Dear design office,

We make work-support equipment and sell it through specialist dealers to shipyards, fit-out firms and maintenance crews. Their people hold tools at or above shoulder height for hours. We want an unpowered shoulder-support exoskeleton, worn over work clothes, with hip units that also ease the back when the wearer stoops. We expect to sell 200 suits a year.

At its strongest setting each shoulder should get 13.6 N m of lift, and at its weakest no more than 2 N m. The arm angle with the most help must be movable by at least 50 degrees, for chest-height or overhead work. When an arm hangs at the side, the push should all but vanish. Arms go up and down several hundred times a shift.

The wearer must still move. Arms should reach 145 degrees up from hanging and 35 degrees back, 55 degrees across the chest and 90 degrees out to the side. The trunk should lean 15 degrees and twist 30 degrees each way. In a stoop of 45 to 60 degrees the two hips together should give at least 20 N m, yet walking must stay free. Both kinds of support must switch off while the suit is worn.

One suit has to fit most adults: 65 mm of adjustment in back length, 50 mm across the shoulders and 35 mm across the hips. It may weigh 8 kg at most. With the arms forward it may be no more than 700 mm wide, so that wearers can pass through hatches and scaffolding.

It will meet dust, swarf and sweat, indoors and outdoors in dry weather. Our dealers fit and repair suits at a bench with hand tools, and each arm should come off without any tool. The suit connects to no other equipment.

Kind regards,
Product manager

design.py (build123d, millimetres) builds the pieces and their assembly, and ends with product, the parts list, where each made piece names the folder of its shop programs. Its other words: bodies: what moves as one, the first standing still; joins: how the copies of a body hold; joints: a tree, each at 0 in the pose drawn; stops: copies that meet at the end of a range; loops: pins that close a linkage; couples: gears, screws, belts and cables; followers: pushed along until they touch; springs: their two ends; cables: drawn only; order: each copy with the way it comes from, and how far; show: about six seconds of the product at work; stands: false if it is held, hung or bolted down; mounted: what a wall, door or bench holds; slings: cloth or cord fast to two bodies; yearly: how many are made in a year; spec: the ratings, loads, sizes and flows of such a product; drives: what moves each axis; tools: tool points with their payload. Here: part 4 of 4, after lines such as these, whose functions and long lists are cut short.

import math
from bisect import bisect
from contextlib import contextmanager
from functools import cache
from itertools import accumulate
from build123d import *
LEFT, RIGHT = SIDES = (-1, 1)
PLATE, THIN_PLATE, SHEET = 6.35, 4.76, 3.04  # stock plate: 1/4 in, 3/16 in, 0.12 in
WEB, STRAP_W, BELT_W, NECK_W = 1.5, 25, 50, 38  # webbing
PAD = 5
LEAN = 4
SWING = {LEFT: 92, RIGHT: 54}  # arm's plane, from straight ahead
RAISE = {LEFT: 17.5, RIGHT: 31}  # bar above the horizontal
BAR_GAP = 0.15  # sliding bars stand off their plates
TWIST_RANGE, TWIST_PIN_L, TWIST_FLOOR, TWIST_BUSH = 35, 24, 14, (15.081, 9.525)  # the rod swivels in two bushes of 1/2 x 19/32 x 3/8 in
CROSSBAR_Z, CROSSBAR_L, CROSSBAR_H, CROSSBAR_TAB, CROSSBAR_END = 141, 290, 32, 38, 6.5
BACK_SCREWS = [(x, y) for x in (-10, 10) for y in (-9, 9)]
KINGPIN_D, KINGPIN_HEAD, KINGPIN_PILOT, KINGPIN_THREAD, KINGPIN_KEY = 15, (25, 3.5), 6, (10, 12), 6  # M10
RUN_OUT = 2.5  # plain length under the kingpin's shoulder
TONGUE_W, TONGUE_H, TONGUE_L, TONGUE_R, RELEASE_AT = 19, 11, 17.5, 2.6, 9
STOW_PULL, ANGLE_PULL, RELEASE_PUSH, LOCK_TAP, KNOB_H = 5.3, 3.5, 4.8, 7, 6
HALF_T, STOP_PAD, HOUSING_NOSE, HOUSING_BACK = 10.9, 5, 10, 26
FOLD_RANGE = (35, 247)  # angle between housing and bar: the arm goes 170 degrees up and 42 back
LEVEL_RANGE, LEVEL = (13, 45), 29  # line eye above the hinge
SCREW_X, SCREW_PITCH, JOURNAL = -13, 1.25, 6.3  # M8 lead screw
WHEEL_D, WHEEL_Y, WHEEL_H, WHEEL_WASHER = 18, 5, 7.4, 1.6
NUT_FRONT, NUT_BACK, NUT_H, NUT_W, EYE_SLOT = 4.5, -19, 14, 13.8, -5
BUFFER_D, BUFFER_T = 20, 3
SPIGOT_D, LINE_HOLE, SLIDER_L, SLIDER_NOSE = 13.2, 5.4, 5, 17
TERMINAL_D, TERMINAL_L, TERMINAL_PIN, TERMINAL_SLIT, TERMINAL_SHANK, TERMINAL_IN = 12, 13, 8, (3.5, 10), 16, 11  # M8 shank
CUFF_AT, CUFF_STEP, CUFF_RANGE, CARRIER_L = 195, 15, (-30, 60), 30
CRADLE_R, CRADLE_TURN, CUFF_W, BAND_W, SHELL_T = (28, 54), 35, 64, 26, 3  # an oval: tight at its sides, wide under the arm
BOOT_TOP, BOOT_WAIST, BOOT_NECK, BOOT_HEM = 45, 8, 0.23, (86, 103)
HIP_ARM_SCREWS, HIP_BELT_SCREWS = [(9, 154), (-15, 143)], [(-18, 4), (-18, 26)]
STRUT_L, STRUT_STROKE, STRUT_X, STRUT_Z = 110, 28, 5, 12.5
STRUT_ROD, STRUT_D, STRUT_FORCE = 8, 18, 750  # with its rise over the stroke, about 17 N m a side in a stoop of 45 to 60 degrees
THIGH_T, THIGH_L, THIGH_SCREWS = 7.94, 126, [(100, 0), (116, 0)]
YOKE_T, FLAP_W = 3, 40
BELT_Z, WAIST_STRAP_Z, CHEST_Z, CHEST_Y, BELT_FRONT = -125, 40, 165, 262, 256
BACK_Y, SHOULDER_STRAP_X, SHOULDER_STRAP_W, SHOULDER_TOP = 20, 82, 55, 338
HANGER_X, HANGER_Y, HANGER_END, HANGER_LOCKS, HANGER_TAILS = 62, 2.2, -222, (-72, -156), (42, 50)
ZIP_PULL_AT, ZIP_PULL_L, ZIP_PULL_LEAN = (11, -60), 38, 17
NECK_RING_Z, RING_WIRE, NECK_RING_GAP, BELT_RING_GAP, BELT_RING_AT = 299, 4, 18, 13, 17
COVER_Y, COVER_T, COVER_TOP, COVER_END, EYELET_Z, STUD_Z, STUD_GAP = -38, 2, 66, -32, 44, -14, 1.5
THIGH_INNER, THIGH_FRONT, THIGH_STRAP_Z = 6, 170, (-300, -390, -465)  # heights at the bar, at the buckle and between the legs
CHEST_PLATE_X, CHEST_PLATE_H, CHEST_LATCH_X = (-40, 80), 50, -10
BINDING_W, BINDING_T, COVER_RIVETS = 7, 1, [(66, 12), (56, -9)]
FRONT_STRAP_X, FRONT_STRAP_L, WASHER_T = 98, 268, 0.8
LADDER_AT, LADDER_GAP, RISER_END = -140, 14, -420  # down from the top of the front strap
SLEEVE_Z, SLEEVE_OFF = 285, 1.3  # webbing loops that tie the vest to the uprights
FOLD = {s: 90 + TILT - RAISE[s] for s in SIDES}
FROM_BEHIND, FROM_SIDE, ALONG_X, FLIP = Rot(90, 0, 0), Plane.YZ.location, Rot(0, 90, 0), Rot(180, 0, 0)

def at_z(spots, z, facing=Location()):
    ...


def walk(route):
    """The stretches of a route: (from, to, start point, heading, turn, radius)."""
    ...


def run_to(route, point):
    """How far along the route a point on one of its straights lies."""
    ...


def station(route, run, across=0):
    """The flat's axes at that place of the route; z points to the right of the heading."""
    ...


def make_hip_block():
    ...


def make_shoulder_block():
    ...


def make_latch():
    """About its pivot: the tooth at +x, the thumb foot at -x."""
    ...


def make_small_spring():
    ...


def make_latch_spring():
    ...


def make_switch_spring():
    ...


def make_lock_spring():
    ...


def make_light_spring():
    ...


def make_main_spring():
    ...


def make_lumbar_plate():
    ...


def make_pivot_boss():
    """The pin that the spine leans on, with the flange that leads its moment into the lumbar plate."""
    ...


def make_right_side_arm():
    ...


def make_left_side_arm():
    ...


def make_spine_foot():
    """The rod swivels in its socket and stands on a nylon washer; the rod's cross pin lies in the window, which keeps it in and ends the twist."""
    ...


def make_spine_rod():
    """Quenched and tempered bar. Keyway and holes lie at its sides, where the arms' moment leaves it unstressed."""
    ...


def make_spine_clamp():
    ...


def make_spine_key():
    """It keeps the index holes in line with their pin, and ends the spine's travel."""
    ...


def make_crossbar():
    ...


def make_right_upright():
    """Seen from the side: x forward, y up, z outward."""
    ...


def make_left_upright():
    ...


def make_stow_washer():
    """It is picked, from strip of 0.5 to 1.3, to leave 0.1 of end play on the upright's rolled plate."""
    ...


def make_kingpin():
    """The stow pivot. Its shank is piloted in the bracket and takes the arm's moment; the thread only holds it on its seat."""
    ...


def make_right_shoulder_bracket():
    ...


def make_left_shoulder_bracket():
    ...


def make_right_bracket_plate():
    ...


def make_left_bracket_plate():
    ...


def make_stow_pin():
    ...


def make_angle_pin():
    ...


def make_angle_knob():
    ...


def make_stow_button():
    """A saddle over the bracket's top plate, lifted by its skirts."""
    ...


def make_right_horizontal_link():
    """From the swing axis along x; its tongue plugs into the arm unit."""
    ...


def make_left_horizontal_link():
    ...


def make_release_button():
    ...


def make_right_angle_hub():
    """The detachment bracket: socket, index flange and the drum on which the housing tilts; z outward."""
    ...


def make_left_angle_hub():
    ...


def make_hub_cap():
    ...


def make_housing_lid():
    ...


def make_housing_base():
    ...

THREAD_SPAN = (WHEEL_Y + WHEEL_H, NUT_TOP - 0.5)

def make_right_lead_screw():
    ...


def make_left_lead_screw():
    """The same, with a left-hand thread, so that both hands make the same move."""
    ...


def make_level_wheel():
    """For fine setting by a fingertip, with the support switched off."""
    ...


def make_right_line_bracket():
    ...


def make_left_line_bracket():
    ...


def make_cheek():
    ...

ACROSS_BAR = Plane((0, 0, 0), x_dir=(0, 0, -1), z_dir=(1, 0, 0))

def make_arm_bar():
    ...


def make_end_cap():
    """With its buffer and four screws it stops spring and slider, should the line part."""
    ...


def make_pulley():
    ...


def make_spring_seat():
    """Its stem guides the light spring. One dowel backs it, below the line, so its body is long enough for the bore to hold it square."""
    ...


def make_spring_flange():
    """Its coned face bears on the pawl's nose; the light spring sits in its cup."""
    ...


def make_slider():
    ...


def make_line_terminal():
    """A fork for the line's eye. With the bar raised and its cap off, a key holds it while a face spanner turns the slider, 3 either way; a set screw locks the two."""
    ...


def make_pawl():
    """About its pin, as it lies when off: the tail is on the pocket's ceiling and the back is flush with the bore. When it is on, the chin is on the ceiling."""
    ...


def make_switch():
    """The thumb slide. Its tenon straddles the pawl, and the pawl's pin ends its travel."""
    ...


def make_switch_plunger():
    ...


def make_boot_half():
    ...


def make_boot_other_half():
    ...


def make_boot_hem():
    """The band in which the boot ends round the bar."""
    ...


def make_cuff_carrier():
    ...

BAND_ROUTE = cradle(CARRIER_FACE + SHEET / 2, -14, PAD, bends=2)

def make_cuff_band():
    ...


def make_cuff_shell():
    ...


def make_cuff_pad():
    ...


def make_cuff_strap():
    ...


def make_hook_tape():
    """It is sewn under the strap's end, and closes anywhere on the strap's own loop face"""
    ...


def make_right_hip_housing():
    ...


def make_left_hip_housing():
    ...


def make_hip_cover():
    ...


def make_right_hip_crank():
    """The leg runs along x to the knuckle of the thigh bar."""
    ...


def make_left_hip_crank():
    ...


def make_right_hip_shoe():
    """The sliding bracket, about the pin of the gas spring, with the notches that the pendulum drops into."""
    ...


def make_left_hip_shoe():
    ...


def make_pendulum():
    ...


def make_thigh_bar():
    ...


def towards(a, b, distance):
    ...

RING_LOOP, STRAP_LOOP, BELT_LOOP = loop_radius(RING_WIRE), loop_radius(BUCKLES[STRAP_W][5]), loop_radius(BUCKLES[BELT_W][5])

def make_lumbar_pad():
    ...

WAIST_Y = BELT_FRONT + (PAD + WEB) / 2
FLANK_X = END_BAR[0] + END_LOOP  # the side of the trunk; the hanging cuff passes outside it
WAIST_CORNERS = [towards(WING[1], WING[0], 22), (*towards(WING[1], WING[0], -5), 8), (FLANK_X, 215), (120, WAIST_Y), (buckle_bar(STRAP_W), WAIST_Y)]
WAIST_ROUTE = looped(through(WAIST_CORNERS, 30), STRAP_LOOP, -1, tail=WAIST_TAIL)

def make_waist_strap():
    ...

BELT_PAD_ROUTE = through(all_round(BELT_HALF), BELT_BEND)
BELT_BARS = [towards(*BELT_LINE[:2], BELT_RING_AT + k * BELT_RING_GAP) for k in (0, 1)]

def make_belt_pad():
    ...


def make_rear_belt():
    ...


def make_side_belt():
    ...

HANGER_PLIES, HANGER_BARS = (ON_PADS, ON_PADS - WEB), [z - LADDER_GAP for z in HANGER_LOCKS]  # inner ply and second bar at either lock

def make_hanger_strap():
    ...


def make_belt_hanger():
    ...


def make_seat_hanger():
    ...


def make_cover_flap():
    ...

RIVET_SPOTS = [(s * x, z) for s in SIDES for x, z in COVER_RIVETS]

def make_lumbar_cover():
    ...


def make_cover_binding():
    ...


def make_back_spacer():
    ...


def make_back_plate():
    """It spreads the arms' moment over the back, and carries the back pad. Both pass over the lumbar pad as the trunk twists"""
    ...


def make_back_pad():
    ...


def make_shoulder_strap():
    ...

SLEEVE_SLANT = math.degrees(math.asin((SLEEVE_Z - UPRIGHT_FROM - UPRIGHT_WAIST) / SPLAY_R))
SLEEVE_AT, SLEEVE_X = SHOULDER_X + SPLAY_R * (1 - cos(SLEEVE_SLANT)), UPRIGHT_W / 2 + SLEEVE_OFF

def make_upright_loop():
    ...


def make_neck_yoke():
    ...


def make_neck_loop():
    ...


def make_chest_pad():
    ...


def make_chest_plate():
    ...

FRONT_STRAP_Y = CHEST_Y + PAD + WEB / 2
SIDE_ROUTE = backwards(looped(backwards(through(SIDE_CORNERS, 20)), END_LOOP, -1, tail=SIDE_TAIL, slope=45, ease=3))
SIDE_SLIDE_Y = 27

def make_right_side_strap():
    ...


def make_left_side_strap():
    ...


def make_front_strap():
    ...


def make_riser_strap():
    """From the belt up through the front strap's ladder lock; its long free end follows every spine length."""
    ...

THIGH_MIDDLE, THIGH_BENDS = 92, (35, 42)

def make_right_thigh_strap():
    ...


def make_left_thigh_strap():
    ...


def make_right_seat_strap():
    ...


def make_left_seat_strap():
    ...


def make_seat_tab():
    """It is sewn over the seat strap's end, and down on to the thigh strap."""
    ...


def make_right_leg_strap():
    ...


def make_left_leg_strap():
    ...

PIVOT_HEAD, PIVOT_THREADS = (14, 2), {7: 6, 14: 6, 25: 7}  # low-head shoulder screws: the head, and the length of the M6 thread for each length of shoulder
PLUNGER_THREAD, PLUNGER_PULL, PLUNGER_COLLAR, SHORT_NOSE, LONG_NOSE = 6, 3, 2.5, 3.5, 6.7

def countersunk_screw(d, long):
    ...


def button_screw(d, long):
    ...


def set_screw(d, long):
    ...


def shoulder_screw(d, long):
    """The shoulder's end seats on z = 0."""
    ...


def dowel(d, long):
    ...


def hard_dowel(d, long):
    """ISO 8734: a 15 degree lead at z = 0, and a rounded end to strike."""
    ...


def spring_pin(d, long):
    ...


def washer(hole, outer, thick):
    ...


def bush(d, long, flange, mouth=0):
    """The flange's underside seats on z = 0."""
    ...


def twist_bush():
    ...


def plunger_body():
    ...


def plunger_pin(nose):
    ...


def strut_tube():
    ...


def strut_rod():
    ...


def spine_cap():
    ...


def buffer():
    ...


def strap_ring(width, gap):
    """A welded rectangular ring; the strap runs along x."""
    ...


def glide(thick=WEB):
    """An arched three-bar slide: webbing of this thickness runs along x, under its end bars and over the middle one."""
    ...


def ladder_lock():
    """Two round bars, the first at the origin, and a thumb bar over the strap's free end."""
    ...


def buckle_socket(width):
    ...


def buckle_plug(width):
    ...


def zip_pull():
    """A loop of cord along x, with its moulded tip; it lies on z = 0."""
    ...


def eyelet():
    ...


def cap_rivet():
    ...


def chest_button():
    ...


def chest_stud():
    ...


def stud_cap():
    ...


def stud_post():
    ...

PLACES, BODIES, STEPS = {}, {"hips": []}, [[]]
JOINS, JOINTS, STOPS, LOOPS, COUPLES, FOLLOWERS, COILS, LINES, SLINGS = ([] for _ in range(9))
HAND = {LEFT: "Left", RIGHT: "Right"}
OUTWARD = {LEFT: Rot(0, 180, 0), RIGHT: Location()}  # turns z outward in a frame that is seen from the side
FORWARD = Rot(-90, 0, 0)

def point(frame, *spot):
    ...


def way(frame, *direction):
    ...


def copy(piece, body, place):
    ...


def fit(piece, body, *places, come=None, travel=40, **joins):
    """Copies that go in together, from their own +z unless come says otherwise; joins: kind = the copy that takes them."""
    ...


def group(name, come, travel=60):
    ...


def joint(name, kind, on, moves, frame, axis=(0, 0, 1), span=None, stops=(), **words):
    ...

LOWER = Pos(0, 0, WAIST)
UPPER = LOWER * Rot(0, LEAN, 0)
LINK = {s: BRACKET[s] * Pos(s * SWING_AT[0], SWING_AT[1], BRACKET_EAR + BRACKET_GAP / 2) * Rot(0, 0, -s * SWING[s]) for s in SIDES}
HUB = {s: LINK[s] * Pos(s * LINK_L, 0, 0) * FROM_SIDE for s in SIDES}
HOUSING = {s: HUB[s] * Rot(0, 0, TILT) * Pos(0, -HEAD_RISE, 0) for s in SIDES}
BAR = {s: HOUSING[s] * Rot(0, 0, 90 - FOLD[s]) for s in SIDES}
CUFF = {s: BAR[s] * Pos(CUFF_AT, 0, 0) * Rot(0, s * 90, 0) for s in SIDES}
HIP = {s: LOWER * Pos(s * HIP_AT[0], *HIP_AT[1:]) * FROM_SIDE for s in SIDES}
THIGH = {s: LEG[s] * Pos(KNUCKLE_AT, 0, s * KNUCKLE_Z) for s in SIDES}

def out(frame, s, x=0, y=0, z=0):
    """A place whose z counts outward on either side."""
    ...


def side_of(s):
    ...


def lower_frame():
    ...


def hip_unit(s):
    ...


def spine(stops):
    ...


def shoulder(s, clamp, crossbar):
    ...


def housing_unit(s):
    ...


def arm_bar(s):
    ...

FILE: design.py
def arm_unit(s, button, link, pressed):
    my = side_of(s)
    with group(my("arm"), way(LINK[s], s, 0, 0), 30):
        hub, halves, nut = housing_unit(s)
        with group(my("bar"), way(BAR[s], 1, 0, 0)):
            bar, cheeks = arm_bar(s)
        for k in SIDES:
            fit("Shoulder screw 8x7", my("housing"), out(BAR[s], k, z=HALF_T))  # its head stands 1 clear of the cheek; the bushes' flanges take the thrust
        fit("Dowel 4x12", my("line bracket"), out(HOUSING[s], s, 0, LEVEL, -6), press=nut)  # through the window and the line's eye
        # The boot is held by hook and loop, and is peeled back to reach the level wheel
        hem = fit("Boot hem", my("bar"), BAR[s] * ACROSS_BAR.offset(sum(BOOT_HEM) / 2).location, come="tied", glue=bar)
        boot = [fit(name, my("housing"), BAR[s], come="tied", sew=hem, glue=half) for name, half in zip(("Boot other half", "Boot half"), halves[::s])]
    STEPS[-1][-1]["aside"] = {button: pressed}
    JOINS.append([*boot, "sew"])
    SLINGS.extend([half, my("housing"), my("bar")] for half in boot)
    joint(my("detachment"), "slide", my("link"), my("hub"), HUB[s], (0, 0, s), (0, TONGUE_L + 5), [(hub, link), None], comes_out=True, after={my("release"): RELEASE_PUSH}, holds_by=[button, hub])
    joint(my("elevation"), "hinge", my("housing"), my("bar"), BAR[s], span=[FOLD[s] - a for a in FOLD_RANGE[::-1]], stops=[(cheeks[s > 0], halves[1])] * 2, after={"lean": -LEAN, my("swing"): -SWING[s]}, holds_by="hand")


def buckle(kind, body, place):
    halves = [copy(f"{kind} buckle {half}", body, place) for half in ("socket", "plug")]
    STEPS[-1].append({"put": halves, "from": way(place), "travel": 20})
    return halves


def facing_front(frame, x, y, z):
    return frame * Pos(x, y, z) * FORWARD


def on_route(frame, route, spot, s=RIGHT, z=0):
    """The place on a belt that lies nearest to this spot, on either side."""
    return frame * Pos(0, 0, z) * OUTWARD[s] * station(route, run_to(route, spot)).location


def screwed_web(screw, body, frames):
    fit("Washer M4", body, *(frame * Pos(0, 0, WEB) for frame in frames), travel=3)
    fit(screw, body, *(frame * Pos(0, 0, WEB + WASHER_T) for frame in frames), travel=14)


def harness():
    # Cloth that is "tied" is sewn in place, "glue" on cloth or foam is hook and loop, and "clamp" is the webbing's friction in a buckle or glide
    front, behind = way(LOWER, 0, 1, 0), way(LOWER, 0, -1, 0)
    lumbar = fit("Lumbar pad", "hips", LOWER, come=front, glue=lumbar_plate)
    fit("Cover flap", "hips", LOWER * FROM_SIDE, come="tied", sew=lumbar)
    cover = fit("Lumbar cover", "hips", LOWER * FROM_SIDE, come="tied", glue=lumbar_plate)
    fit("Eyelet", "hips", LOWER * Pos(0, COVER_Y - COVER_T / 2, EYELET_Z) * FROM_BEHIND, crimp=cover)
    binding = fit("Cover binding", "hips", face := LOWER * Pos(0, COVER_Y - COVER_T / 2, 0) * FROM_BEHIND, sew=cover)
    fit("Cover rivet", "hips", *(face * spot for spot in at_z(RIVET_SPOTS, BINDING_T)), crimp=[cover, binding])
    stud_at = LOWER * Pos(0, COVER_Y - COVER_T / 2, STUD_Z) * FROM_BEHIND
    STEPS[-1].append({"put": [copy("Press stud cap", "hips", stud_at), copy("Press stud post", "hips", stud_at)], "from": behind, "travel": 20})
    rear = fit("Rear belt", "hips", LOWER * Pos(0, 0, BELT_Z), come="threaded")
    belt_buckle = buckle("Belt", "hips", facing_front(LOWER, 0, WAIST_Y + BELT_LOOP, BELT_Z))
    waist_buckle = buckle("Strap", "hips", facing_front(LOWER, 0, WAIST_Y + STRAP_LOOP, WAIST_STRAP_Z))
    belts = {}
    for s in SIDES:
        my = side_of(s)
        fit("Belt ring", "hips", on_route(LOWER, BELT_PAD_ROUTE, towards(*BELT_BARS, BELT_RING_GAP / 2), s, BELT_Z) * Pos(0, 0, (PAD + WEB) / 2 + RING_LOOP))
        belts[s] = fit("Side belt", "hips", LOWER * Pos(0, 0, BELT_Z) * OUTWARD[s], come="threaded", clamp=belt_buckle[s > 0])
        screwed_web("Screw M4x12", my("hip"), [out(HIP[s], s, *spot) * FLIP for spot in HIP_BELT_SCREWS])
        SLINGS.append([belts[s], "hips", my("hip")])
        slide = fit("Glide", "hips", on_route(LOWER, WAIST_ROUTE, towards(*WAIST_CORNERS[1:3], 18), s, WAIST_STRAP_Z), come=way(LOWER))
        fit("Waist strap", "hips", LOWER * Pos(0, 0, WAIST_STRAP_Z) * OUTWARD[s], come="threaded", sew=lumbar, clamp=[slide, waist_buckle[s > 0]])
    belt_pad = fit("Belt pad", "hips", LOWER, come="tied", sew=[rear, *belts.values()])
    fit("Zip pull", "hips", LOWER * Pos(ZIP_PULL_AT[0], PLATE, ZIP_PULL_AT[1]) * FROM_BEHIND * Rot(0, 0, ZIP_PULL_LEAN - 90), sew=belt_pad)
    for s in SIDES:
        my, hang, thigh_at = side_of(s), LOWER * Pos(s * HANGER_X, 0, 0) * FROM_SIDE, LOWER * OUTWARD[s]
        locks = fit("Ladder lock", "hips", *(hang * Pos(y - STRAP_LOOP, z) * Rot(0, 0, -90) * FROM_BEHIND for y, z in zip(HANGER_PLIES, HANGER_LOCKS)))
        fit("Hanger strap", "hips", hang, come="threaded", sew=[lumbar, locks[0]])
        fit("Belt hanger", "hips", hang, come="threaded", sew=[rear, locks[1]], clamp=locks[0])
        hanger = fit("Seat hanger", "hips", hang, come="threaded", clamp=locks[1])
        halves = buckle("Belt", my("thigh"), facing_front(LOWER, s * THIGH_MIDDLE, THIGH_FRONT + BELT_LOOP, THIGH_STRAP_Z[1]))
        thigh = fit(f"{HAND[s]} thigh strap", my("thigh"), thigh_at, come="threaded", linked=halves)
        screwed_web("Screw M4x8", my("thigh"), [out(THIGH[s], s, x, y, -THIGH_T / 2) * FLIP for x, y in THIGH_SCREWS])  # short, so that their tips stay inside the bar
        for kind in ("seat", "leg"):
            SLINGS.append([fit(f"{HAND[s]} {kind} strap", "hips", thigh_at, come="tied", sew=[hanger, thigh]), "hips", my("thigh")])
        fit("Seat tab", my("thigh"), Pos(0, 0, THIGH_STRAP_Z[0] - 4) * thigh_at, come="tied", sew=thigh)
    flat = lambda y, thick: UPPER * Pos(0, y + thick, 0) * FROM_BEHIND
    fit("Back spacer", "back", facing_front(UPPER, 0, -BAR_GAP, CROSSBAR_Z))
    plate = fit("Back plate", "back", flat(BACK_Y - SHEET, SHEET), come=front)
    fit("Screw M4x25 countersunk", "back", *(facing_front(UPPER, x, BACK_Y, CROSSBAR_Z + z) for x, z in BACK_SCREWS))
    back = fit("Back pad", "back", flat(BACK_Y, PAD), come=front, glue=plate)
    straps = fit("Shoulder strap", "back", *(UPPER * Pos(s * SHOULDER_STRAP_X, 0, 0) * FROM_SIDE for s in SIDES), come="tied", sew=back)
    yoke = fit("Neck yoke", "back", flat(BACK_Y, YOKE_T), come="tied", sew=straps)
    ring_at = UPPER * Pos(0, BACK_Y - WEB / 2, NECK_RING_Z)
    fit("Neck ring", "back", ring_at * Pos(0, -RING_LOOP, 0) * FROM_BEHIND * Rot(0, 0, 90))
    for turn, holder in ((Location(), back), (Rot(0, 180, 0), yoke)):
        fit("Neck loop", "back", ring_at * turn * FROM_SIDE, come="threaded", sew=holder)
    # The vest opens at the red button, between the pad on the left strap and the plate on the right one.
    chest_pad = fit("Chest pad", "back", flat(CHEST_Y - PAD, PAD), come="tied", sew=straps[0])
    chest = fit("Chest plate", "back", flat(CHEST_Y + PAD, SHELL_T) * Pos(0, CHEST_Z), come=front, sew=straps[1])
    latch = [copy(f"Chest latch {half}", "back", facing_front(UPPER, CHEST_LATCH_X, CHEST_Y + PAD + SHELL_T, CHEST_Z)) for half in ("button", "stud")]
    STEPS[-1].append({"put": latch, "from": front, "travel": 20})
    JOINS.extend([[latch[0], chest, "crimp"], [latch[1], chest_pad, "crimp"]])
    for s, strap in zip(SIDES, straps):
        loop = fit("Upright loop", "back", UPPER * Pos(s * SLEEVE_AT, 0, SLEEVE_Z) * Rot(0, s * SLEEVE_SLANT, 0) * OUTWARD[s], come="threaded", sew=strap, linked=f"{HAND[s]} upright-1")
        SLINGS.append([loop, "back", side_of(s)("upright")])
        slide = fit("Strap slide", "back", on_route(UPPER, SIDE_ROUTE, (FLANK_X, SIDE_SLIDE_Y), s, CROSSBAR_Z) * Pos(0, 0, -WEB / 2 - 0.05))
        fit(f"{HAND[s]} side strap", "back", UPPER * OUTWARD[s], come="threaded", sew=strap, clamp=slide)
        top = Vector(point(UPPER, s * SHOULDER_STRAP_X, 0, CHEST_Z - CHEST_PLATE_H / 2 - 2.5))
        hang = Pos(top) * Rot(0, math.degrees(math.asin((top.X - s * FRONT_STRAP_X) / FRONT_STRAP_L)), 0) * FROM_SIDE
        lock = fit("Ladder lock", "hips", hang * Pos(FRONT_STRAP_Y - STRAP_LOOP, LADDER_AT) * Rot(0, 0, -90) * FORWARD)
        fit("Riser strap", "hips", hang, come="threaded", sew=belt_pad, clamp=lock)
        SLINGS.append([fit("Front strap", "back", hang, come="threaded", sew=[strap, lock]), "back", "hips"])


lumbar_plate, lean_stops = lower_frame()
for side in SIDES:
    hip_unit(side)
spine_clamp, crossbar = spine(lean_stops)
shoulders = {s: shoulder(s, spine_clamp, crossbar) for s in SIDES}
harness()
for side in SIDES:
    arm_unit(side, *shoulders[side])

if __name__ == "__main__":
    assembly = Compound(children=[
        *[place * make_lumbar_plate() for place in PLACES["Lumbar plate"]],  # Lumbar plate
        *[place * make_pivot_boss() for place in PLACES["Pivot boss"]],  # Pivot boss
        *[place * countersunk_screw(4, 8) for place in PLACES["Screw M4x8 countersunk"]],  # Screw M4x8 countersunk
        *[place * dowel(8, 24) for place in PLACES["Dowel 8x24"]],  # Dowel 8x24
        *[place * make_left_side_arm() for place in PLACES["Left side arm"]],  # Left side arm
        *[place * make_hip_block() for place in PLACES["Hip block"]],  # Hip block
        *[place * make_small_spring() for place in PLACES["Small spring"]],  # Small spring
        *[place * make_latch_spring() for place in PLACES["Latch spring"]],  # Latch spring
        *[place * make_latch() for place in PLACES["Latch"]],  # Latch
        *[place * dowel(3, 24) for place in PLACES["Dowel 3x24"]],  # Dowel 3x24
        *[place * countersunk_screw(4, 16) for place in PLACES["Screw M4x16 countersunk"]],  # Screw M4x16 countersunk
        *[place * make_right_side_arm() for place in PLACES["Right side arm"]],  # Right side arm
        *[place * make_left_hip_housing() for place in PLACES["Left hip housing"]],  # Left hip housing

        *[place * make_left_hip_shoe() for place in PLACES["Left hip shoe"]],  # Left hip shoe
        *[place * hard_dowel(6, 12) for place in PLACES["Dowel 6x12"]],  # Dowel 6x12
        *[place * strut_tube() for place in PLACES["Gas spring tube"]],  # Gas spring tube
        *[place * strut_rod() for place in PLACES["Gas spring rod"]],  # Gas spring rod
        *[place * make_left_hip_crank() for place in PLACES["Left hip crank"]],  # Left hip crank
        *[place * bush(8, 9.5, 15) for place in PLACES["Bush 8x9"]],  # Bush 8x9
        *[place * button_screw(3, 4) for place in PLACES["Screw M3x4"]],  # Screw M3x4
        *[place * make_thigh_bar() for place in PLACES["Thigh bar"]],  # Thigh bar
        *[place * dowel(4, 22) for place in PLACES["Dowel 4x22"]],  # Dowel 4x22
        *[place * shoulder_screw(8, 14) for place in PLACES["Shoulder screw 8x14"]],  # Shoulder screw 8x14
        *[place * hard_dowel(5, 20) for place in PLACES["Dowel 5x20"]],  # Dowel 5x20
        *[place * make_pendulum() for place in PLACES["Pendulum"]],  # Pendulum
        *[place * plunger_body() for place in PLACES["Short plunger body"]],  # Short plunger body
        *[place * plunger_pin(SHORT_NOSE) for place in PLACES["Short plunger pin"]],  # Short plunger pin
        *[place * make_hip_cover() for place in PLACES["Hip cover"]],  # Hip cover
        *[place * button_screw(4, 6) for place in PLACES["Screw M4x6"]],  # Screw M4x6
        *[place * button_screw(5, 30) for place in PLACES["Screw M5x30"]],  # Screw M5x30
        *[place * make_right_hip_housing() for place in PLACES["Right hip housing"]],  # Right hip housing
        *[place * make_right_hip_shoe() for place in PLACES["Right hip shoe"]],  # Right hip shoe
        *[place * make_right_hip_crank() for place in PLACES["Right hip crank"]],  # Right hip crank
        *[place * make_spine_foot() for place in PLACES["Spine foot"]],  # Spine foot
        *[place * bush(15, 9, 23, 1.2) for place in PLACES["Bush 15x9"]],  # Bush 15x9
        *[place * twist_bush() for place in PLACES["Twist bush"]],  # Twist bush
        *[place * make_spine_rod() for place in PLACES["Spine rod"]],  # Spine rod
        *[place * spring_pin(4, TWIST_PIN_L) for place in PLACES["Spring pin 4x24"]],  # Spring pin 4x24
        *[place * make_hub_cap() for place in PLACES["Hub cap"]],  # Hub cap
        *[place * countersunk_screw(6, 12) for place in PLACES["Screw M6x12 countersunk"]],  # Screw M6x12 countersunk
        *[place * make_spine_clamp() for place in PLACES["Spine clamp"]],  # Spine clamp
        *[place * make_spine_key() for place in PLACES["Spine key"]],  # Spine key
        *[place * spine_cap() for place in PLACES["Spine cap"]],  # Spine cap
        *[place * make_crossbar() for place in PLACES["Crossbar"]],  # Crossbar
        *[place * button_screw(4, 12) for place in PLACES["Screw M4x12"]],  # Screw M4x12
        *[place * make_shoulder_block() for place in PLACES["Shoulder block"]],  # Shoulder block
        *[place * make_left_upright() for place in PLACES["Left upright"]],  # Left upright
        *[place * countersunk_screw(4, 20) for place in PLACES["Screw M4x20 countersunk"]],  # Screw M4x20 countersunk
        *[place * bush(15, 12, 23, 1.2) for place in PLACES["Bush 15x12"]],  # Bush 15x12
        *[place * bush(8, 7.5, 15) for place in PLACES["Bush 8x7"]],  # Bush 8x7
        *[place * make_stow_washer() for place in PLACES["Stow washer"]],  # Stow washer
        *[place * make_left_shoulder_bracket() for place in PLACES["Left shoulder bracket"]],  # Left shoulder bracket
        *[place * make_right_shoulder_bracket() for place in PLACES["Right shoulder bracket"]],  # Right shoulder bracket
        *[place * hard_dowel(4, 12) for place in PLACES["Dowel 4x12"]],  # Dowel 4x12
        *[place * make_stow_pin() for place in PLACES["Stow pin"]],  # Stow pin
        *[place * make_lock_spring() for place in PLACES["Lock spring"]],  # Lock spring
        *[place * make_left_horizontal_link() for place in PLACES["Left horizontal link"]],  # Left horizontal link
        *[place * make_right_horizontal_link() for place in PLACES["Right horizontal link"]],  # Right horizontal link
        *[place * make_release_button() for place in PLACES["Release button"]],  # Release button
        *[place * set_screw(6, 5) for place in PLACES["Set screw M6x5"]],  # Set screw M6x5
        *[place * make_left_bracket_plate() for place in PLACES["Left bracket plate"]],  # Left bracket plate
        *[place * make_right_bracket_plate() for place in PLACES["Right bracket plate"]],  # Right bracket plate
        *[place * countersunk_screw(4, 12) for place in PLACES["Screw M4x12 countersunk"]],  # Screw M4x12 countersunk
        *[place * shoulder_screw(8, 25) for place in PLACES["Shoulder screw 8x25"]],  # Shoulder screw 8x25
        *[place * make_stow_button() for place in PLACES["Stow button"]],  # Stow button
        *[place * countersunk_screw(3, 10) for place in PLACES["Screw M3x10 countersunk"]],  # Screw M3x10 countersunk
        *[place * make_kingpin() for place in PLACES["Kingpin"]],  # Kingpin
        *[place * make_right_upright() for place in PLACES["Right upright"]],  # Right upright
        *[place * make_lumbar_pad() for place in PLACES["Lumbar pad"]],  # Lumbar pad
        *[place * make_cover_flap() for place in PLACES["Cover flap"]],  # Cover flap
        *[place * make_lumbar_cover() for place in PLACES["Lumbar cover"]],  # Lumbar cover
        *[place * eyelet() for place in PLACES["Eyelet"]],  # Eyelet
        *[place * make_cover_binding() for place in PLACES["Cover binding"]],  # Cover binding
        *[place * cap_rivet() for place in PLACES["Cover rivet"]],  # Cover rivet
        *[place * stud_cap() for place in PLACES["Press stud cap"]],  # Press stud cap
        *[place * stud_post() for place in PLACES["Press stud post"]],  # Press stud post
        *[place * make_rear_belt() for place in PLACES["Rear belt"]],  # Rear belt
        *[place * buckle_socket(BELT_W) for place in PLACES["Belt buckle socket"]],  # Belt buckle socket
        *[place * buckle_plug(BELT_W) for place in PLACES["Belt buckle plug"]],  # Belt buckle plug
        *[place * buckle_socket(STRAP_W) for place in PLACES["Strap buckle socket"]],  # Strap buckle socket
        *[place * buckle_plug(STRAP_W) for place in PLACES["Strap buckle plug"]],  # Strap buckle plug
        *[place * strap_ring(BELT_W, BELT_RING_GAP) for place in PLACES["Belt ring"]],  # Belt ring
        *[place * make_side_belt() for place in PLACES["Side belt"]],  # Side belt
        *[place * washer(4.3, 9, WASHER_T) for place in PLACES["Washer M4"]],  # Washer M4
        *[place * button_screw(4, 8) for place in PLACES["Screw M4x8"]],  # Screw M4x8
        *[place * glide() for place in PLACES["Glide"]],  # Glide
        *[place * make_waist_strap() for place in PLACES["Waist strap"]],  # Waist strap
        *[place * make_belt_pad() for place in PLACES["Belt pad"]],  # Belt pad
        *[place * zip_pull() for place in PLACES["Zip pull"]],  # Zip pull
        *[place * make_hanger_strap() for place in PLACES["Hanger strap"]],  # Hanger strap
        *[place * make_belt_hanger() for place in PLACES["Belt hanger"]],  # Belt hanger
        *[place * make_seat_hanger() for place in PLACES["Seat hanger"]],  # Seat hanger
        *[place * make_left_thigh_strap() for place in PLACES["Left thigh strap"]],  # Left thigh strap
        *[place * make_left_seat_strap() for place in PLACES["Left seat strap"]],  # Left seat strap
        *[place * make_seat_tab() for place in PLACES["Seat tab"]],  # Seat tab
        *[place * make_left_leg_strap() for place in PLACES["Left leg strap"]],  # Left leg strap
        *[place * make_right_thigh_strap() for place in PLACES["Right thigh strap"]],  # Right thigh strap
        *[place * make_right_seat_strap() for place in PLACES["Right seat strap"]],  # Right seat strap
        *[place * make_right_leg_strap() for place in PLACES["Right leg strap"]],  # Right leg strap
        *[place * make_back_spacer() for place in PLACES["Back spacer"]],  # Back spacer
        *[place * make_back_plate() for place in PLACES["Back plate"]],  # Back plate
        *[place * countersunk_screw(4, 25) for place in PLACES["Screw M4x25 countersunk"]],  # Screw M4x25 countersunk
        *[place * make_back_pad() for place in PLACES["Back pad"]],  # Back pad
        *[place * make_shoulder_strap() for place in PLACES["Shoulder strap"]],  # Shoulder strap
        *[place * make_neck_yoke() for place in PLACES["Neck yoke"]],  # Neck yoke
        *[place * strap_ring(NECK_W, NECK_RING_GAP) for place in PLACES["Neck ring"]],  # Neck ring
        *[place * make_neck_loop() for place in PLACES["Neck loop"]],  # Neck loop
        *[place * make_chest_pad() for place in PLACES["Chest pad"]],  # Chest pad
        *[place * make_chest_plate() for place in PLACES["Chest plate"]],  # Chest plate
        *[place * chest_button() for place in PLACES["Chest latch button"]],  # Chest latch button
        *[place * chest_stud() for place in PLACES["Chest latch stud"]],  # Chest latch stud
        *[place * make_upright_loop() for place in PLACES["Upright loop"]],  # Upright loop
        *[place * glide(2 * WEB + 0.1) for place in PLACES["Strap slide"]],  # Strap slide
        *[place * make_left_side_strap() for place in PLACES["Left side strap"]],  # Left side strap
        *[place * ladder_lock() for place in PLACES["Ladder lock"]],  # Ladder lock
        *[place * make_riser_strap() for place in PLACES["Riser strap"]],  # Riser strap
        *[place * make_front_strap() for place in PLACES["Front strap"]],  # Front strap
        *[place * make_right_side_strap() for place in PLACES["Right side strap"]],  # Right side strap
        *[place * make_housing_lid() for place in PLACES["Housing lid"]],  # Housing lid
        *[place * dowel(3, 12) for place in PLACES["Dowel 3x12"]],  # Dowel 3x12
        *[place * make_left_lead_screw() for place in PLACES["Left lead screw"]],  # Left lead screw
        *[place * make_left_line_bracket() for place in PLACES["Left line bracket"]],  # Left line bracket
        *[place * make_level_wheel() for place in PLACES["Level wheel"]],  # Level wheel
        *[place * spring_pin(2, 16) for place in PLACES["Spring pin 2x16"]],  # Spring pin 2x16
        *[place * washer(6.4, 12, WHEEL_WASHER) for place in PLACES["Nylon washer"]],  # Nylon washer
        *[place * make_angle_pin() for place in PLACES["Angle pin"]],  # Angle pin
        *[place * make_housing_base() for place in PLACES["Housing base"]],  # Housing base
        *[place * countersunk_screw(3, 20) for place in PLACES["Screw M3x20 countersunk"]],  # Screw M3x20 countersunk
        *[place * make_angle_knob() for place in PLACES["Angle knob"]],  # Angle knob
        *[place * make_left_angle_hub() for place in PLACES["Left angle hub"]],  # Left angle hub
        *[place * make_arm_bar() for place in PLACES["Arm bar"]],  # Arm bar
        *[place * dowel(3, 32) for place in PLACES["Dowel 3x32"]],  # Dowel 3x32
        *[place * make_cheek() for place in PLACES["Cheek"]],  # Cheek
        *[place * bush(8, 5.5, 15) for place in PLACES["Bush 8x5"]],  # Bush 8x5
        *[place * make_pulley() for place in PLACES["Pulley"]],  # Pulley
        *[place * dowel(5, 32) for place in PLACES["Dowel 5x32"]],  # Dowel 5x32
        *[place * make_spring_seat() for place in PLACES["Spring seat"]],  # Spring seat
        *[place * make_pawl() for place in PLACES["Pawl"]],  # Pawl
        *[place * make_switch() for place in PLACES["Switch"]],  # Switch
        *[place * make_switch_spring() for place in PLACES["Switch spring"]],  # Switch spring
        *[place * make_switch_plunger() for place in PLACES["Switch plunger"]],  # Switch plunger
        *[place * hard_dowel(3, 20) for place in PLACES["Dowel 3x20"]],  # Dowel 3x20
        *[place * make_light_spring() for place in PLACES["Light spring"]],  # Light spring
        *[place * make_slider() for place in PLACES["Slider"]],  # Slider
        *[place * make_line_terminal() for place in PLACES["Line terminal"]],  # Line terminal
        *[place * make_main_spring() for place in PLACES["Main spring"]],  # Main spring
        *[place * make_spring_flange() for place in PLACES["Spring flange"]],  # Spring flange
        *[place * set_screw(8, 8) for place in PLACES["Set screw M8x8"]],  # Set screw M8x8
        *[place * make_cuff_carrier() for place in PLACES["Cuff carrier"]],  # Cuff carrier
        *[place * dowel(3, 6) for place in PLACES["Dowel 3x6"]],  # Dowel 3x6
        *[place * plunger_body() for place in PLACES["Long plunger body"]],  # Long plunger body
        *[place * plunger_pin(LONG_NOSE) for place in PLACES["Long plunger pin"]],  # Long plunger pin
        *[place * make_end_cap() for place in PLACES["End cap"]],  # End cap
        *[place * buffer() for place in PLACES["Buffer"]],  # Buffer
        *[place * button_screw(3, 12) for place in PLACES["Screw M3x12"]],  # Screw M3x12
        *[place * button_screw(3, 8) for place in PLACES["Screw M3x8"]],  # Screw M3x8
        *[place * make_cuff_band() for place in PLACES["Cuff band"]],  # Cuff band
        *[place * make_cuff_shell() for place in PLACES["Cuff shell"]],  # Cuff shell
        *[place * countersunk_screw(4, 10) for place in PLACES["Screw M4x10 countersunk"]],  # Screw M4x10 countersunk
        *[place * make_cuff_pad() for place in PLACES["Cuff pad"]],  # Cuff pad
        *[place * make_hook_tape() for place in PLACES["Hook tape"]],  # Hook tape
        *[place * make_cuff_strap() for place in PLACES["Cuff strap"]],  # Cuff strap
        *[place * shoulder_screw(8, 7) for place in PLACES["Shoulder screw 8x7"]],  # Shoulder screw 8x7
        *[place * make_boot_other_half() for place in PLACES["Boot other half"]],  # Boot other half
        *[place * make_boot_half() for place in PLACES["Boot half"]],  # Boot half
        *[place * make_boot_hem() for place in PLACES["Boot hem"]],  # Boot hem
        *[place * make_right_lead_screw() for place in PLACES["Right lead screw"]],  # Right lead screw
        *[place * make_right_line_bracket() for place in PLACES["Right line bracket"]],  # Right line bracket
        *[place * make_right_angle_hub() for place in PLACES["Right angle hub"]],  # Right angle hub
    ])

ALUMINIUM, STRONG_ALUMINIUM, BENT_ALUMINIUM, STAINLESS, ALLOY_STEEL = "aluminium 6061-T6", "aluminium 7075-T6", "aluminium 5052-H32", "stainless steel 303", "alloy steel 42CrMo4"
BLACK, BRIGHT, CLOTH = "#1e1e20 anodised aluminium", "aluminium", "black fabric"


def thread(male, d, start, end, pitch=None):
    return {"male": male, "d": d, "pitch": pitch or {3: 0.5, 4: 0.7, 5: 0.8, 6: 1, 8: 1.25, 10: 1.5}[d], "from": list(start), "to": list(end)}


def made(material, finish, *names, **words):
    return {name: {"folder": name.lower().replace(" ", "_"), "material": material, "finish": finish, **words} for name in names}


def both(name):
    return [f"{HAND[s]} {name}" for s in SIDES]


def bought(name, material, finish, grams, **words):
    return {"bought": name, "material": material, "finish": finish, "grams": grams, **words}


def pivot(long, grams):
    return bought(f"low-head shoulder screw 8 x {long}, M6 x {PIVOT_THREADS[long]}, 12.9", "alloy steel 12.9", "blackened steel", grams, threads=[thread(True, 6, (0, 0, 0), (0, 0, -PIVOT_THREADS[long]))])


def plunger_parts(kind, nose):
    name = f"short index plunger M8x1, made to order: pin 4, nose {nose}, travel {PLUNGER_PULL}, with rest position"
    return {f"{kind} plunger body": bought(name, "steel", "blackened steel", 3, threads=[thread(True, 8, (0, 0, 0), (0, 0, -PLUNGER_THREAD), 1)]), f"{kind} plunger pin": bought(name, "stainless steel", "stainless steel", 5)}


BUSH_STRIP, GAS_SPRING = "mild steel strip with sintered bronze and PTFE lining", f"gas spring with eyes {STRUT_ROD}/{STRUT_D}, stroke {STRUT_STROKE}, made to length {STRUT_L}, {STRUT_FORCE} N"
PIECES = {
    **made(ALUMINIUM, BLACK, "Hip block", "Shoulder block", "Spine clamp", *both("bracket plate"), "Back spacer", "Back plate", *both("angle hub"), "Hub cap",
           "Housing base", "Housing lid", "Level wheel", "Angle knob", "Cheek", "Arm bar", "Switch", "Cuff carrier", *both("hip housing")),
    **made(STRONG_ALUMINIUM, BLACK, "Lumbar plate", "Spine foot", "Crossbar", *both("horizontal link"), "End cap", "Thigh bar"),
    **made(ALUMINIUM, BRIGHT, "Latch", "Hip cover"),
    **made("acetal (POM)", "black plastic", "Spring seat"),
    **made(STRONG_ALUMINIUM, "#505156 anodised aluminium", *both("side arm")),
    **made(ALUMINIUM, "#a8231c anodised aluminium", "Stow button"),
    **made(BENT_ALUMINIUM, BLACK, "Cuff band", *both("upright")),
    **made(STAINLESS, "stainless steel", "Release button"),
    **made("stainless steel 304", "stainless steel", "Pendulum"),
    **made(ALLOY_STEEL, "blackened steel", "Pivot boss", "Spine rod", "Spine key", "Pawl", "Spring flange", "Stow pin", "Angle pin"),
    **made(ALLOY_STEEL, "blackened steel", "Kingpin", threads=[thread(True, KINGPIN_THREAD[0], (0, 0, -RUN_OUT), (0, 0, -KINGPIN_THREAD[1]))]),
    **{name: piece for s in SIDES for name, piece in made(ALUMINIUM, BLACK, f"{HAND[s]} shoulder bracket", threads=[thread(False, KINGPIN_THREAD[0], *((0, 0, s * (KINGPIN_PILOT + z)) for z in (RUN_OUT, KINGPIN_THREAD[1] + 2.3)))]).items()},
    **made(ALLOY_STEEL, "blackened steel", "Line terminal", threads=[thread(True, 8, (0, 0, 2), (0, 0, TERMINAL_SHANK))]),
    **made(ALLOY_STEEL, "blackened steel", *both("lead screw"), threads=[thread(True, 8, (0, 0, THREAD_SPAN[0]), (0, 0, THREAD_SPAN[1]))]),  # the left screw and bracket have left-hand threads
    **made("phosphor bronze", "bronze", *both("line bracket"), threads=[thread(False, 8, (SCREW_X, NUT_H - 0.5, 0), (SCREW_X, -0.55, 0))]),
    **made("phosphor bronze", "bronze", "Slider", threads=[thread(False, 8, (0, 0, -SLIDER_NOSE), (0, 0, SLIDER_L))]),
    **made("phosphor bronze", "bronze", "Pulley", "Stow washer", "Switch plunger"),
    **made(STRONG_ALUMINIUM, BRIGHT, *both("hip crank"), *both("hip shoe")),
    **made("spring steel", "spring steel", "Small spring", "Latch spring", "Switch spring", "Lock spring", "Light spring", "Main spring"),
    **made("ABS", "black plastic", "Cuff shell"),
    **made("ABS", "dark grey plastic", "Chest plate"),
    **made("fabric", CLOTH, "Cuff pad", "Cuff strap", "Hook tape", "Boot half", "Boot other half", "Boot hem"),
    **made("fabric", CLOTH, "Lumbar pad", "Belt pad", "Back pad", "Chest pad", "Shoulder strap", "Neck yoke", "Lumbar cover", "Cover flap", "Rear belt", "Side belt", "Waist strap", "Hanger strap", "Belt hanger", "Seat hanger",
           "Cover binding", "Upright loop", "Riser strap", "Neck loop", "Front strap", *both("side strap"), *both("thigh strap"), *both("seat strap"), "Seat tab", *both("leg strap")),
    **{name: {"bought": f"{'ISO10642' if 'countersunk' in name else 'ISO7380'} {name.split()[1]}", "finish": "blackened steel"} for name in PLACES if name.startswith("Screw")},
    **{name: {"bought": f"ISO2338 {name.split()[1]}"} for name in PLACES if name.startswith("Dowel")},
    **{f"Dowel {d}x{long}": bought(f"hardened dowel pin {d} m6 x {long}, steel, ISO 8734", "hardened steel, 60 HRC", "ground steel", grams) for d, long, grams in ((3, 20, 1.1), (4, 12, 1.18), (5, 20, 3.1), (6, 12, 2.6))},
    **{f"Screw {size}": {"bought": f"ISO7380 {size}", "finish": "stainless steel"} for size in ("M3x4", "M4x6")},
    "Set screw M6x5": {"bought": "ISO4026 M6x5"},
    "Set screw M8x8": {"bought": "ISO4026 M8x8"},
    "Buffer": {"bought": f"FOOT {BUFFER_D}x{BUFFER_T}"},
    "Nylon washer": {"bought": "NYLON M6"},
    "Spring pin 4x24": bought("slotted spring pin ISO 8752 4 x 24, heavy duty", "spring steel", "blackened steel", 1.5),
    "Spring pin 2x16": bought("slotted spring pin ISO 8752 2 x 16, heavy duty", "spring steel", "blackened steel", 0.25),
    "Bush 8x5": bought("flanged composite bush 8 x 10 x 5.5, flange 15", BUSH_STRIP, "tin-plated steel", 1.9),
    "Bush 8x7": bought("flanged composite bush 8 x 10 x 7.5, flange 15", BUSH_STRIP, "tin-plated steel", 2.4),
    "Bush 8x9": bought("flanged composite bush 8 x 10 x 9.5, flange 15", BUSH_STRIP, "tin-plated steel", 2.8),
    "Twist bush": bought("wrapped composite bush 1/2 x 19/32 x 3/8 in", BUSH_STRIP, "tin-plated steel", 3.7),
    "Bush 15x12": bought("flanged composite bush 15 x 17 x 12, flange 23", BUSH_STRIP, "tin-plated steel", 6),
    "Bush 15x9": bought("flanged composite bush 15 x 17 x 9, flange 23", BUSH_STRIP, "tin-plated steel", 4.9),
    "Shoulder screw 8x7": pivot(7, 6.2),
    "Shoulder screw 8x14": pivot(14, 9),
    "Shoulder screw 8x25": pivot(25, 13.5),
    **plunger_parts("Short", SHORT_NOSE),
    **plunger_parts("Long", LONG_NOSE),
    "Gas spring tube": bought(GAS_SPRING, "mild steel S235", "black paint", 54),
    "Gas spring rod": bought(GAS_SPRING, "steel C35", "chrome", 25),
    "Washer M4": {"bought": "ISO7089 M4", "finish": "blackened steel"},
    **{f"{kind} buckle {half}": bought(f"side-release buckle (two-part webbing clip) {width} mm with ladder locks", "pom", "black plastic", grams) for kind, width, grams in (("Strap", STRAP_W, 3), ("Belt", BELT_W, 11)) for half in ("socket", "plug")},
    "Glide": bought("three-bar webbing clip 25 mm, acetal, black", "pom", "black plastic", 1.8),
    "Strap slide": bought("three-bar webbing clip 25 mm for two layers, acetal, black", "pom", "black plastic", 2.2),
    "Ladder lock": bought("ladder lock (webbing clip) 25 mm, acetal, black", "pom", "black plastic", 3),
    **{f"Chest latch {half}": bought("two-part snap fastener 26 mm with push-button release", "pom", finish, 4) for half, finish in (("button", "#d8402c plastic"), ("stud", "black plastic"))},
    "Zip pull": bought("zip pull of 2 mm cord with a moulded tip", "pom", "dark grey plastic", 0.6),
    "Cover rivet": bought("double-cap tubular rivet 5 mm, brass", "brass", "blackened steel", 0.2),
    "Belt ring": bought("welded rectangular ring 50 mm, wire 4", "stainless steel", "stainless steel", 13),
    "Neck ring": bought("welded rectangular ring 38 mm, wire 4", "stainless steel", "stainless steel", 11),
    "Eyelet": bought("sail grommet 8 mm, nickel-plated", "brass", "chrome", 0.8),
    **{f"Press stud {half}": bought("low press stud 12 mm, brass", "brass", "blackened steel", 0.8) for half in ("cap", "post")},
    "Spine cap": bought("rubber end cap for 12.7 mm rod", "rubber", "black rubber", 0.7),
}


def arms(elevation, swing):
    """Both arms, at so many degrees from hanging and from straight ahead."""
    return {name: value for s in SIDES for name, value in ((side_of(s)("elevation"), elevation - 90 - RAISE[s]), (side_of(s)("swing"), swing - SWING[s]))}


SUPPORT = 13600  # N mm that each arm gets at the highest support level
CUFF_BED = tuple(station(BAND_ROUTE, sum(walk(BAND_ROUTE)[3][:2]) / 2).origin)

product = {
    "name": "Shoulder-support exoskeleton",
    "yearly": 200,
    "stands": False,
    "mounted": [lumbar_plate],  # it is worn: belt and straps hold this plate on the wearer's hips
    "drives": [],  # it is unpowered: the wearer and the springs move every axis
    "pieces": PIECES,
    "bodies": BODIES,
    "joins": JOINS,
    "joints": JOINTS,
    "stops": STOPS,
    "loops": LOOPS,
    "couples": COUPLES,
    "followers": FOLLOWERS,
    "springs": COILS,
    "slings": SLINGS,
    # There is no supply, wiring or board: the only cables are the two tension lines, of braided, heat-set HMPE that breaks at 4 kN.
    # Each is bought to length with a spliced eye at either end, for the pins in line bracket and terminal; the eyes are not drawn
    "cables": LINES,
    "order": STEPS[0],
    "show": [
        {"move": {**arms(10, 5), "lean": -LEAN, "right hip flexion": 30}, "seconds": 1.5},
        {"move": {**arms(150, 10), "twist": 25, "right hip flexion": 0}, "seconds": 2},
        {"move": {**arms(100, 100), "twist": 0, "lean": -10, "left hip flexion": 40}, "seconds": 1.5},
        {"move": {**dict.fromkeys(arms(0, 0), 0), "lean": 0, "left hip flexion": 0}, "seconds": 1},
    ],
    "tools": [{"on": f"Cuff shell-{k}", "at": point(CUFF[s], *CUFF_BED), "payload_kg": round(SUPPORT / CUFF_AT / 9.81, 1)} for k, s in enumerate(SIDES, 1)],
    "spec": {
        "grams": 6500,  # 5300 g for the shoulder module, and an estimate of 1200 g for the two hip units
        "loads": [{"on": f"Cuff band-{k}", "newtons": round(SUPPORT / CUFF_AT), "way": way(CUFF[s], 0, -1, 0), "at": point(CUFF[s], *CUFF_BED)} for k, s in enumerate(SIDES, 1)],
    },
}
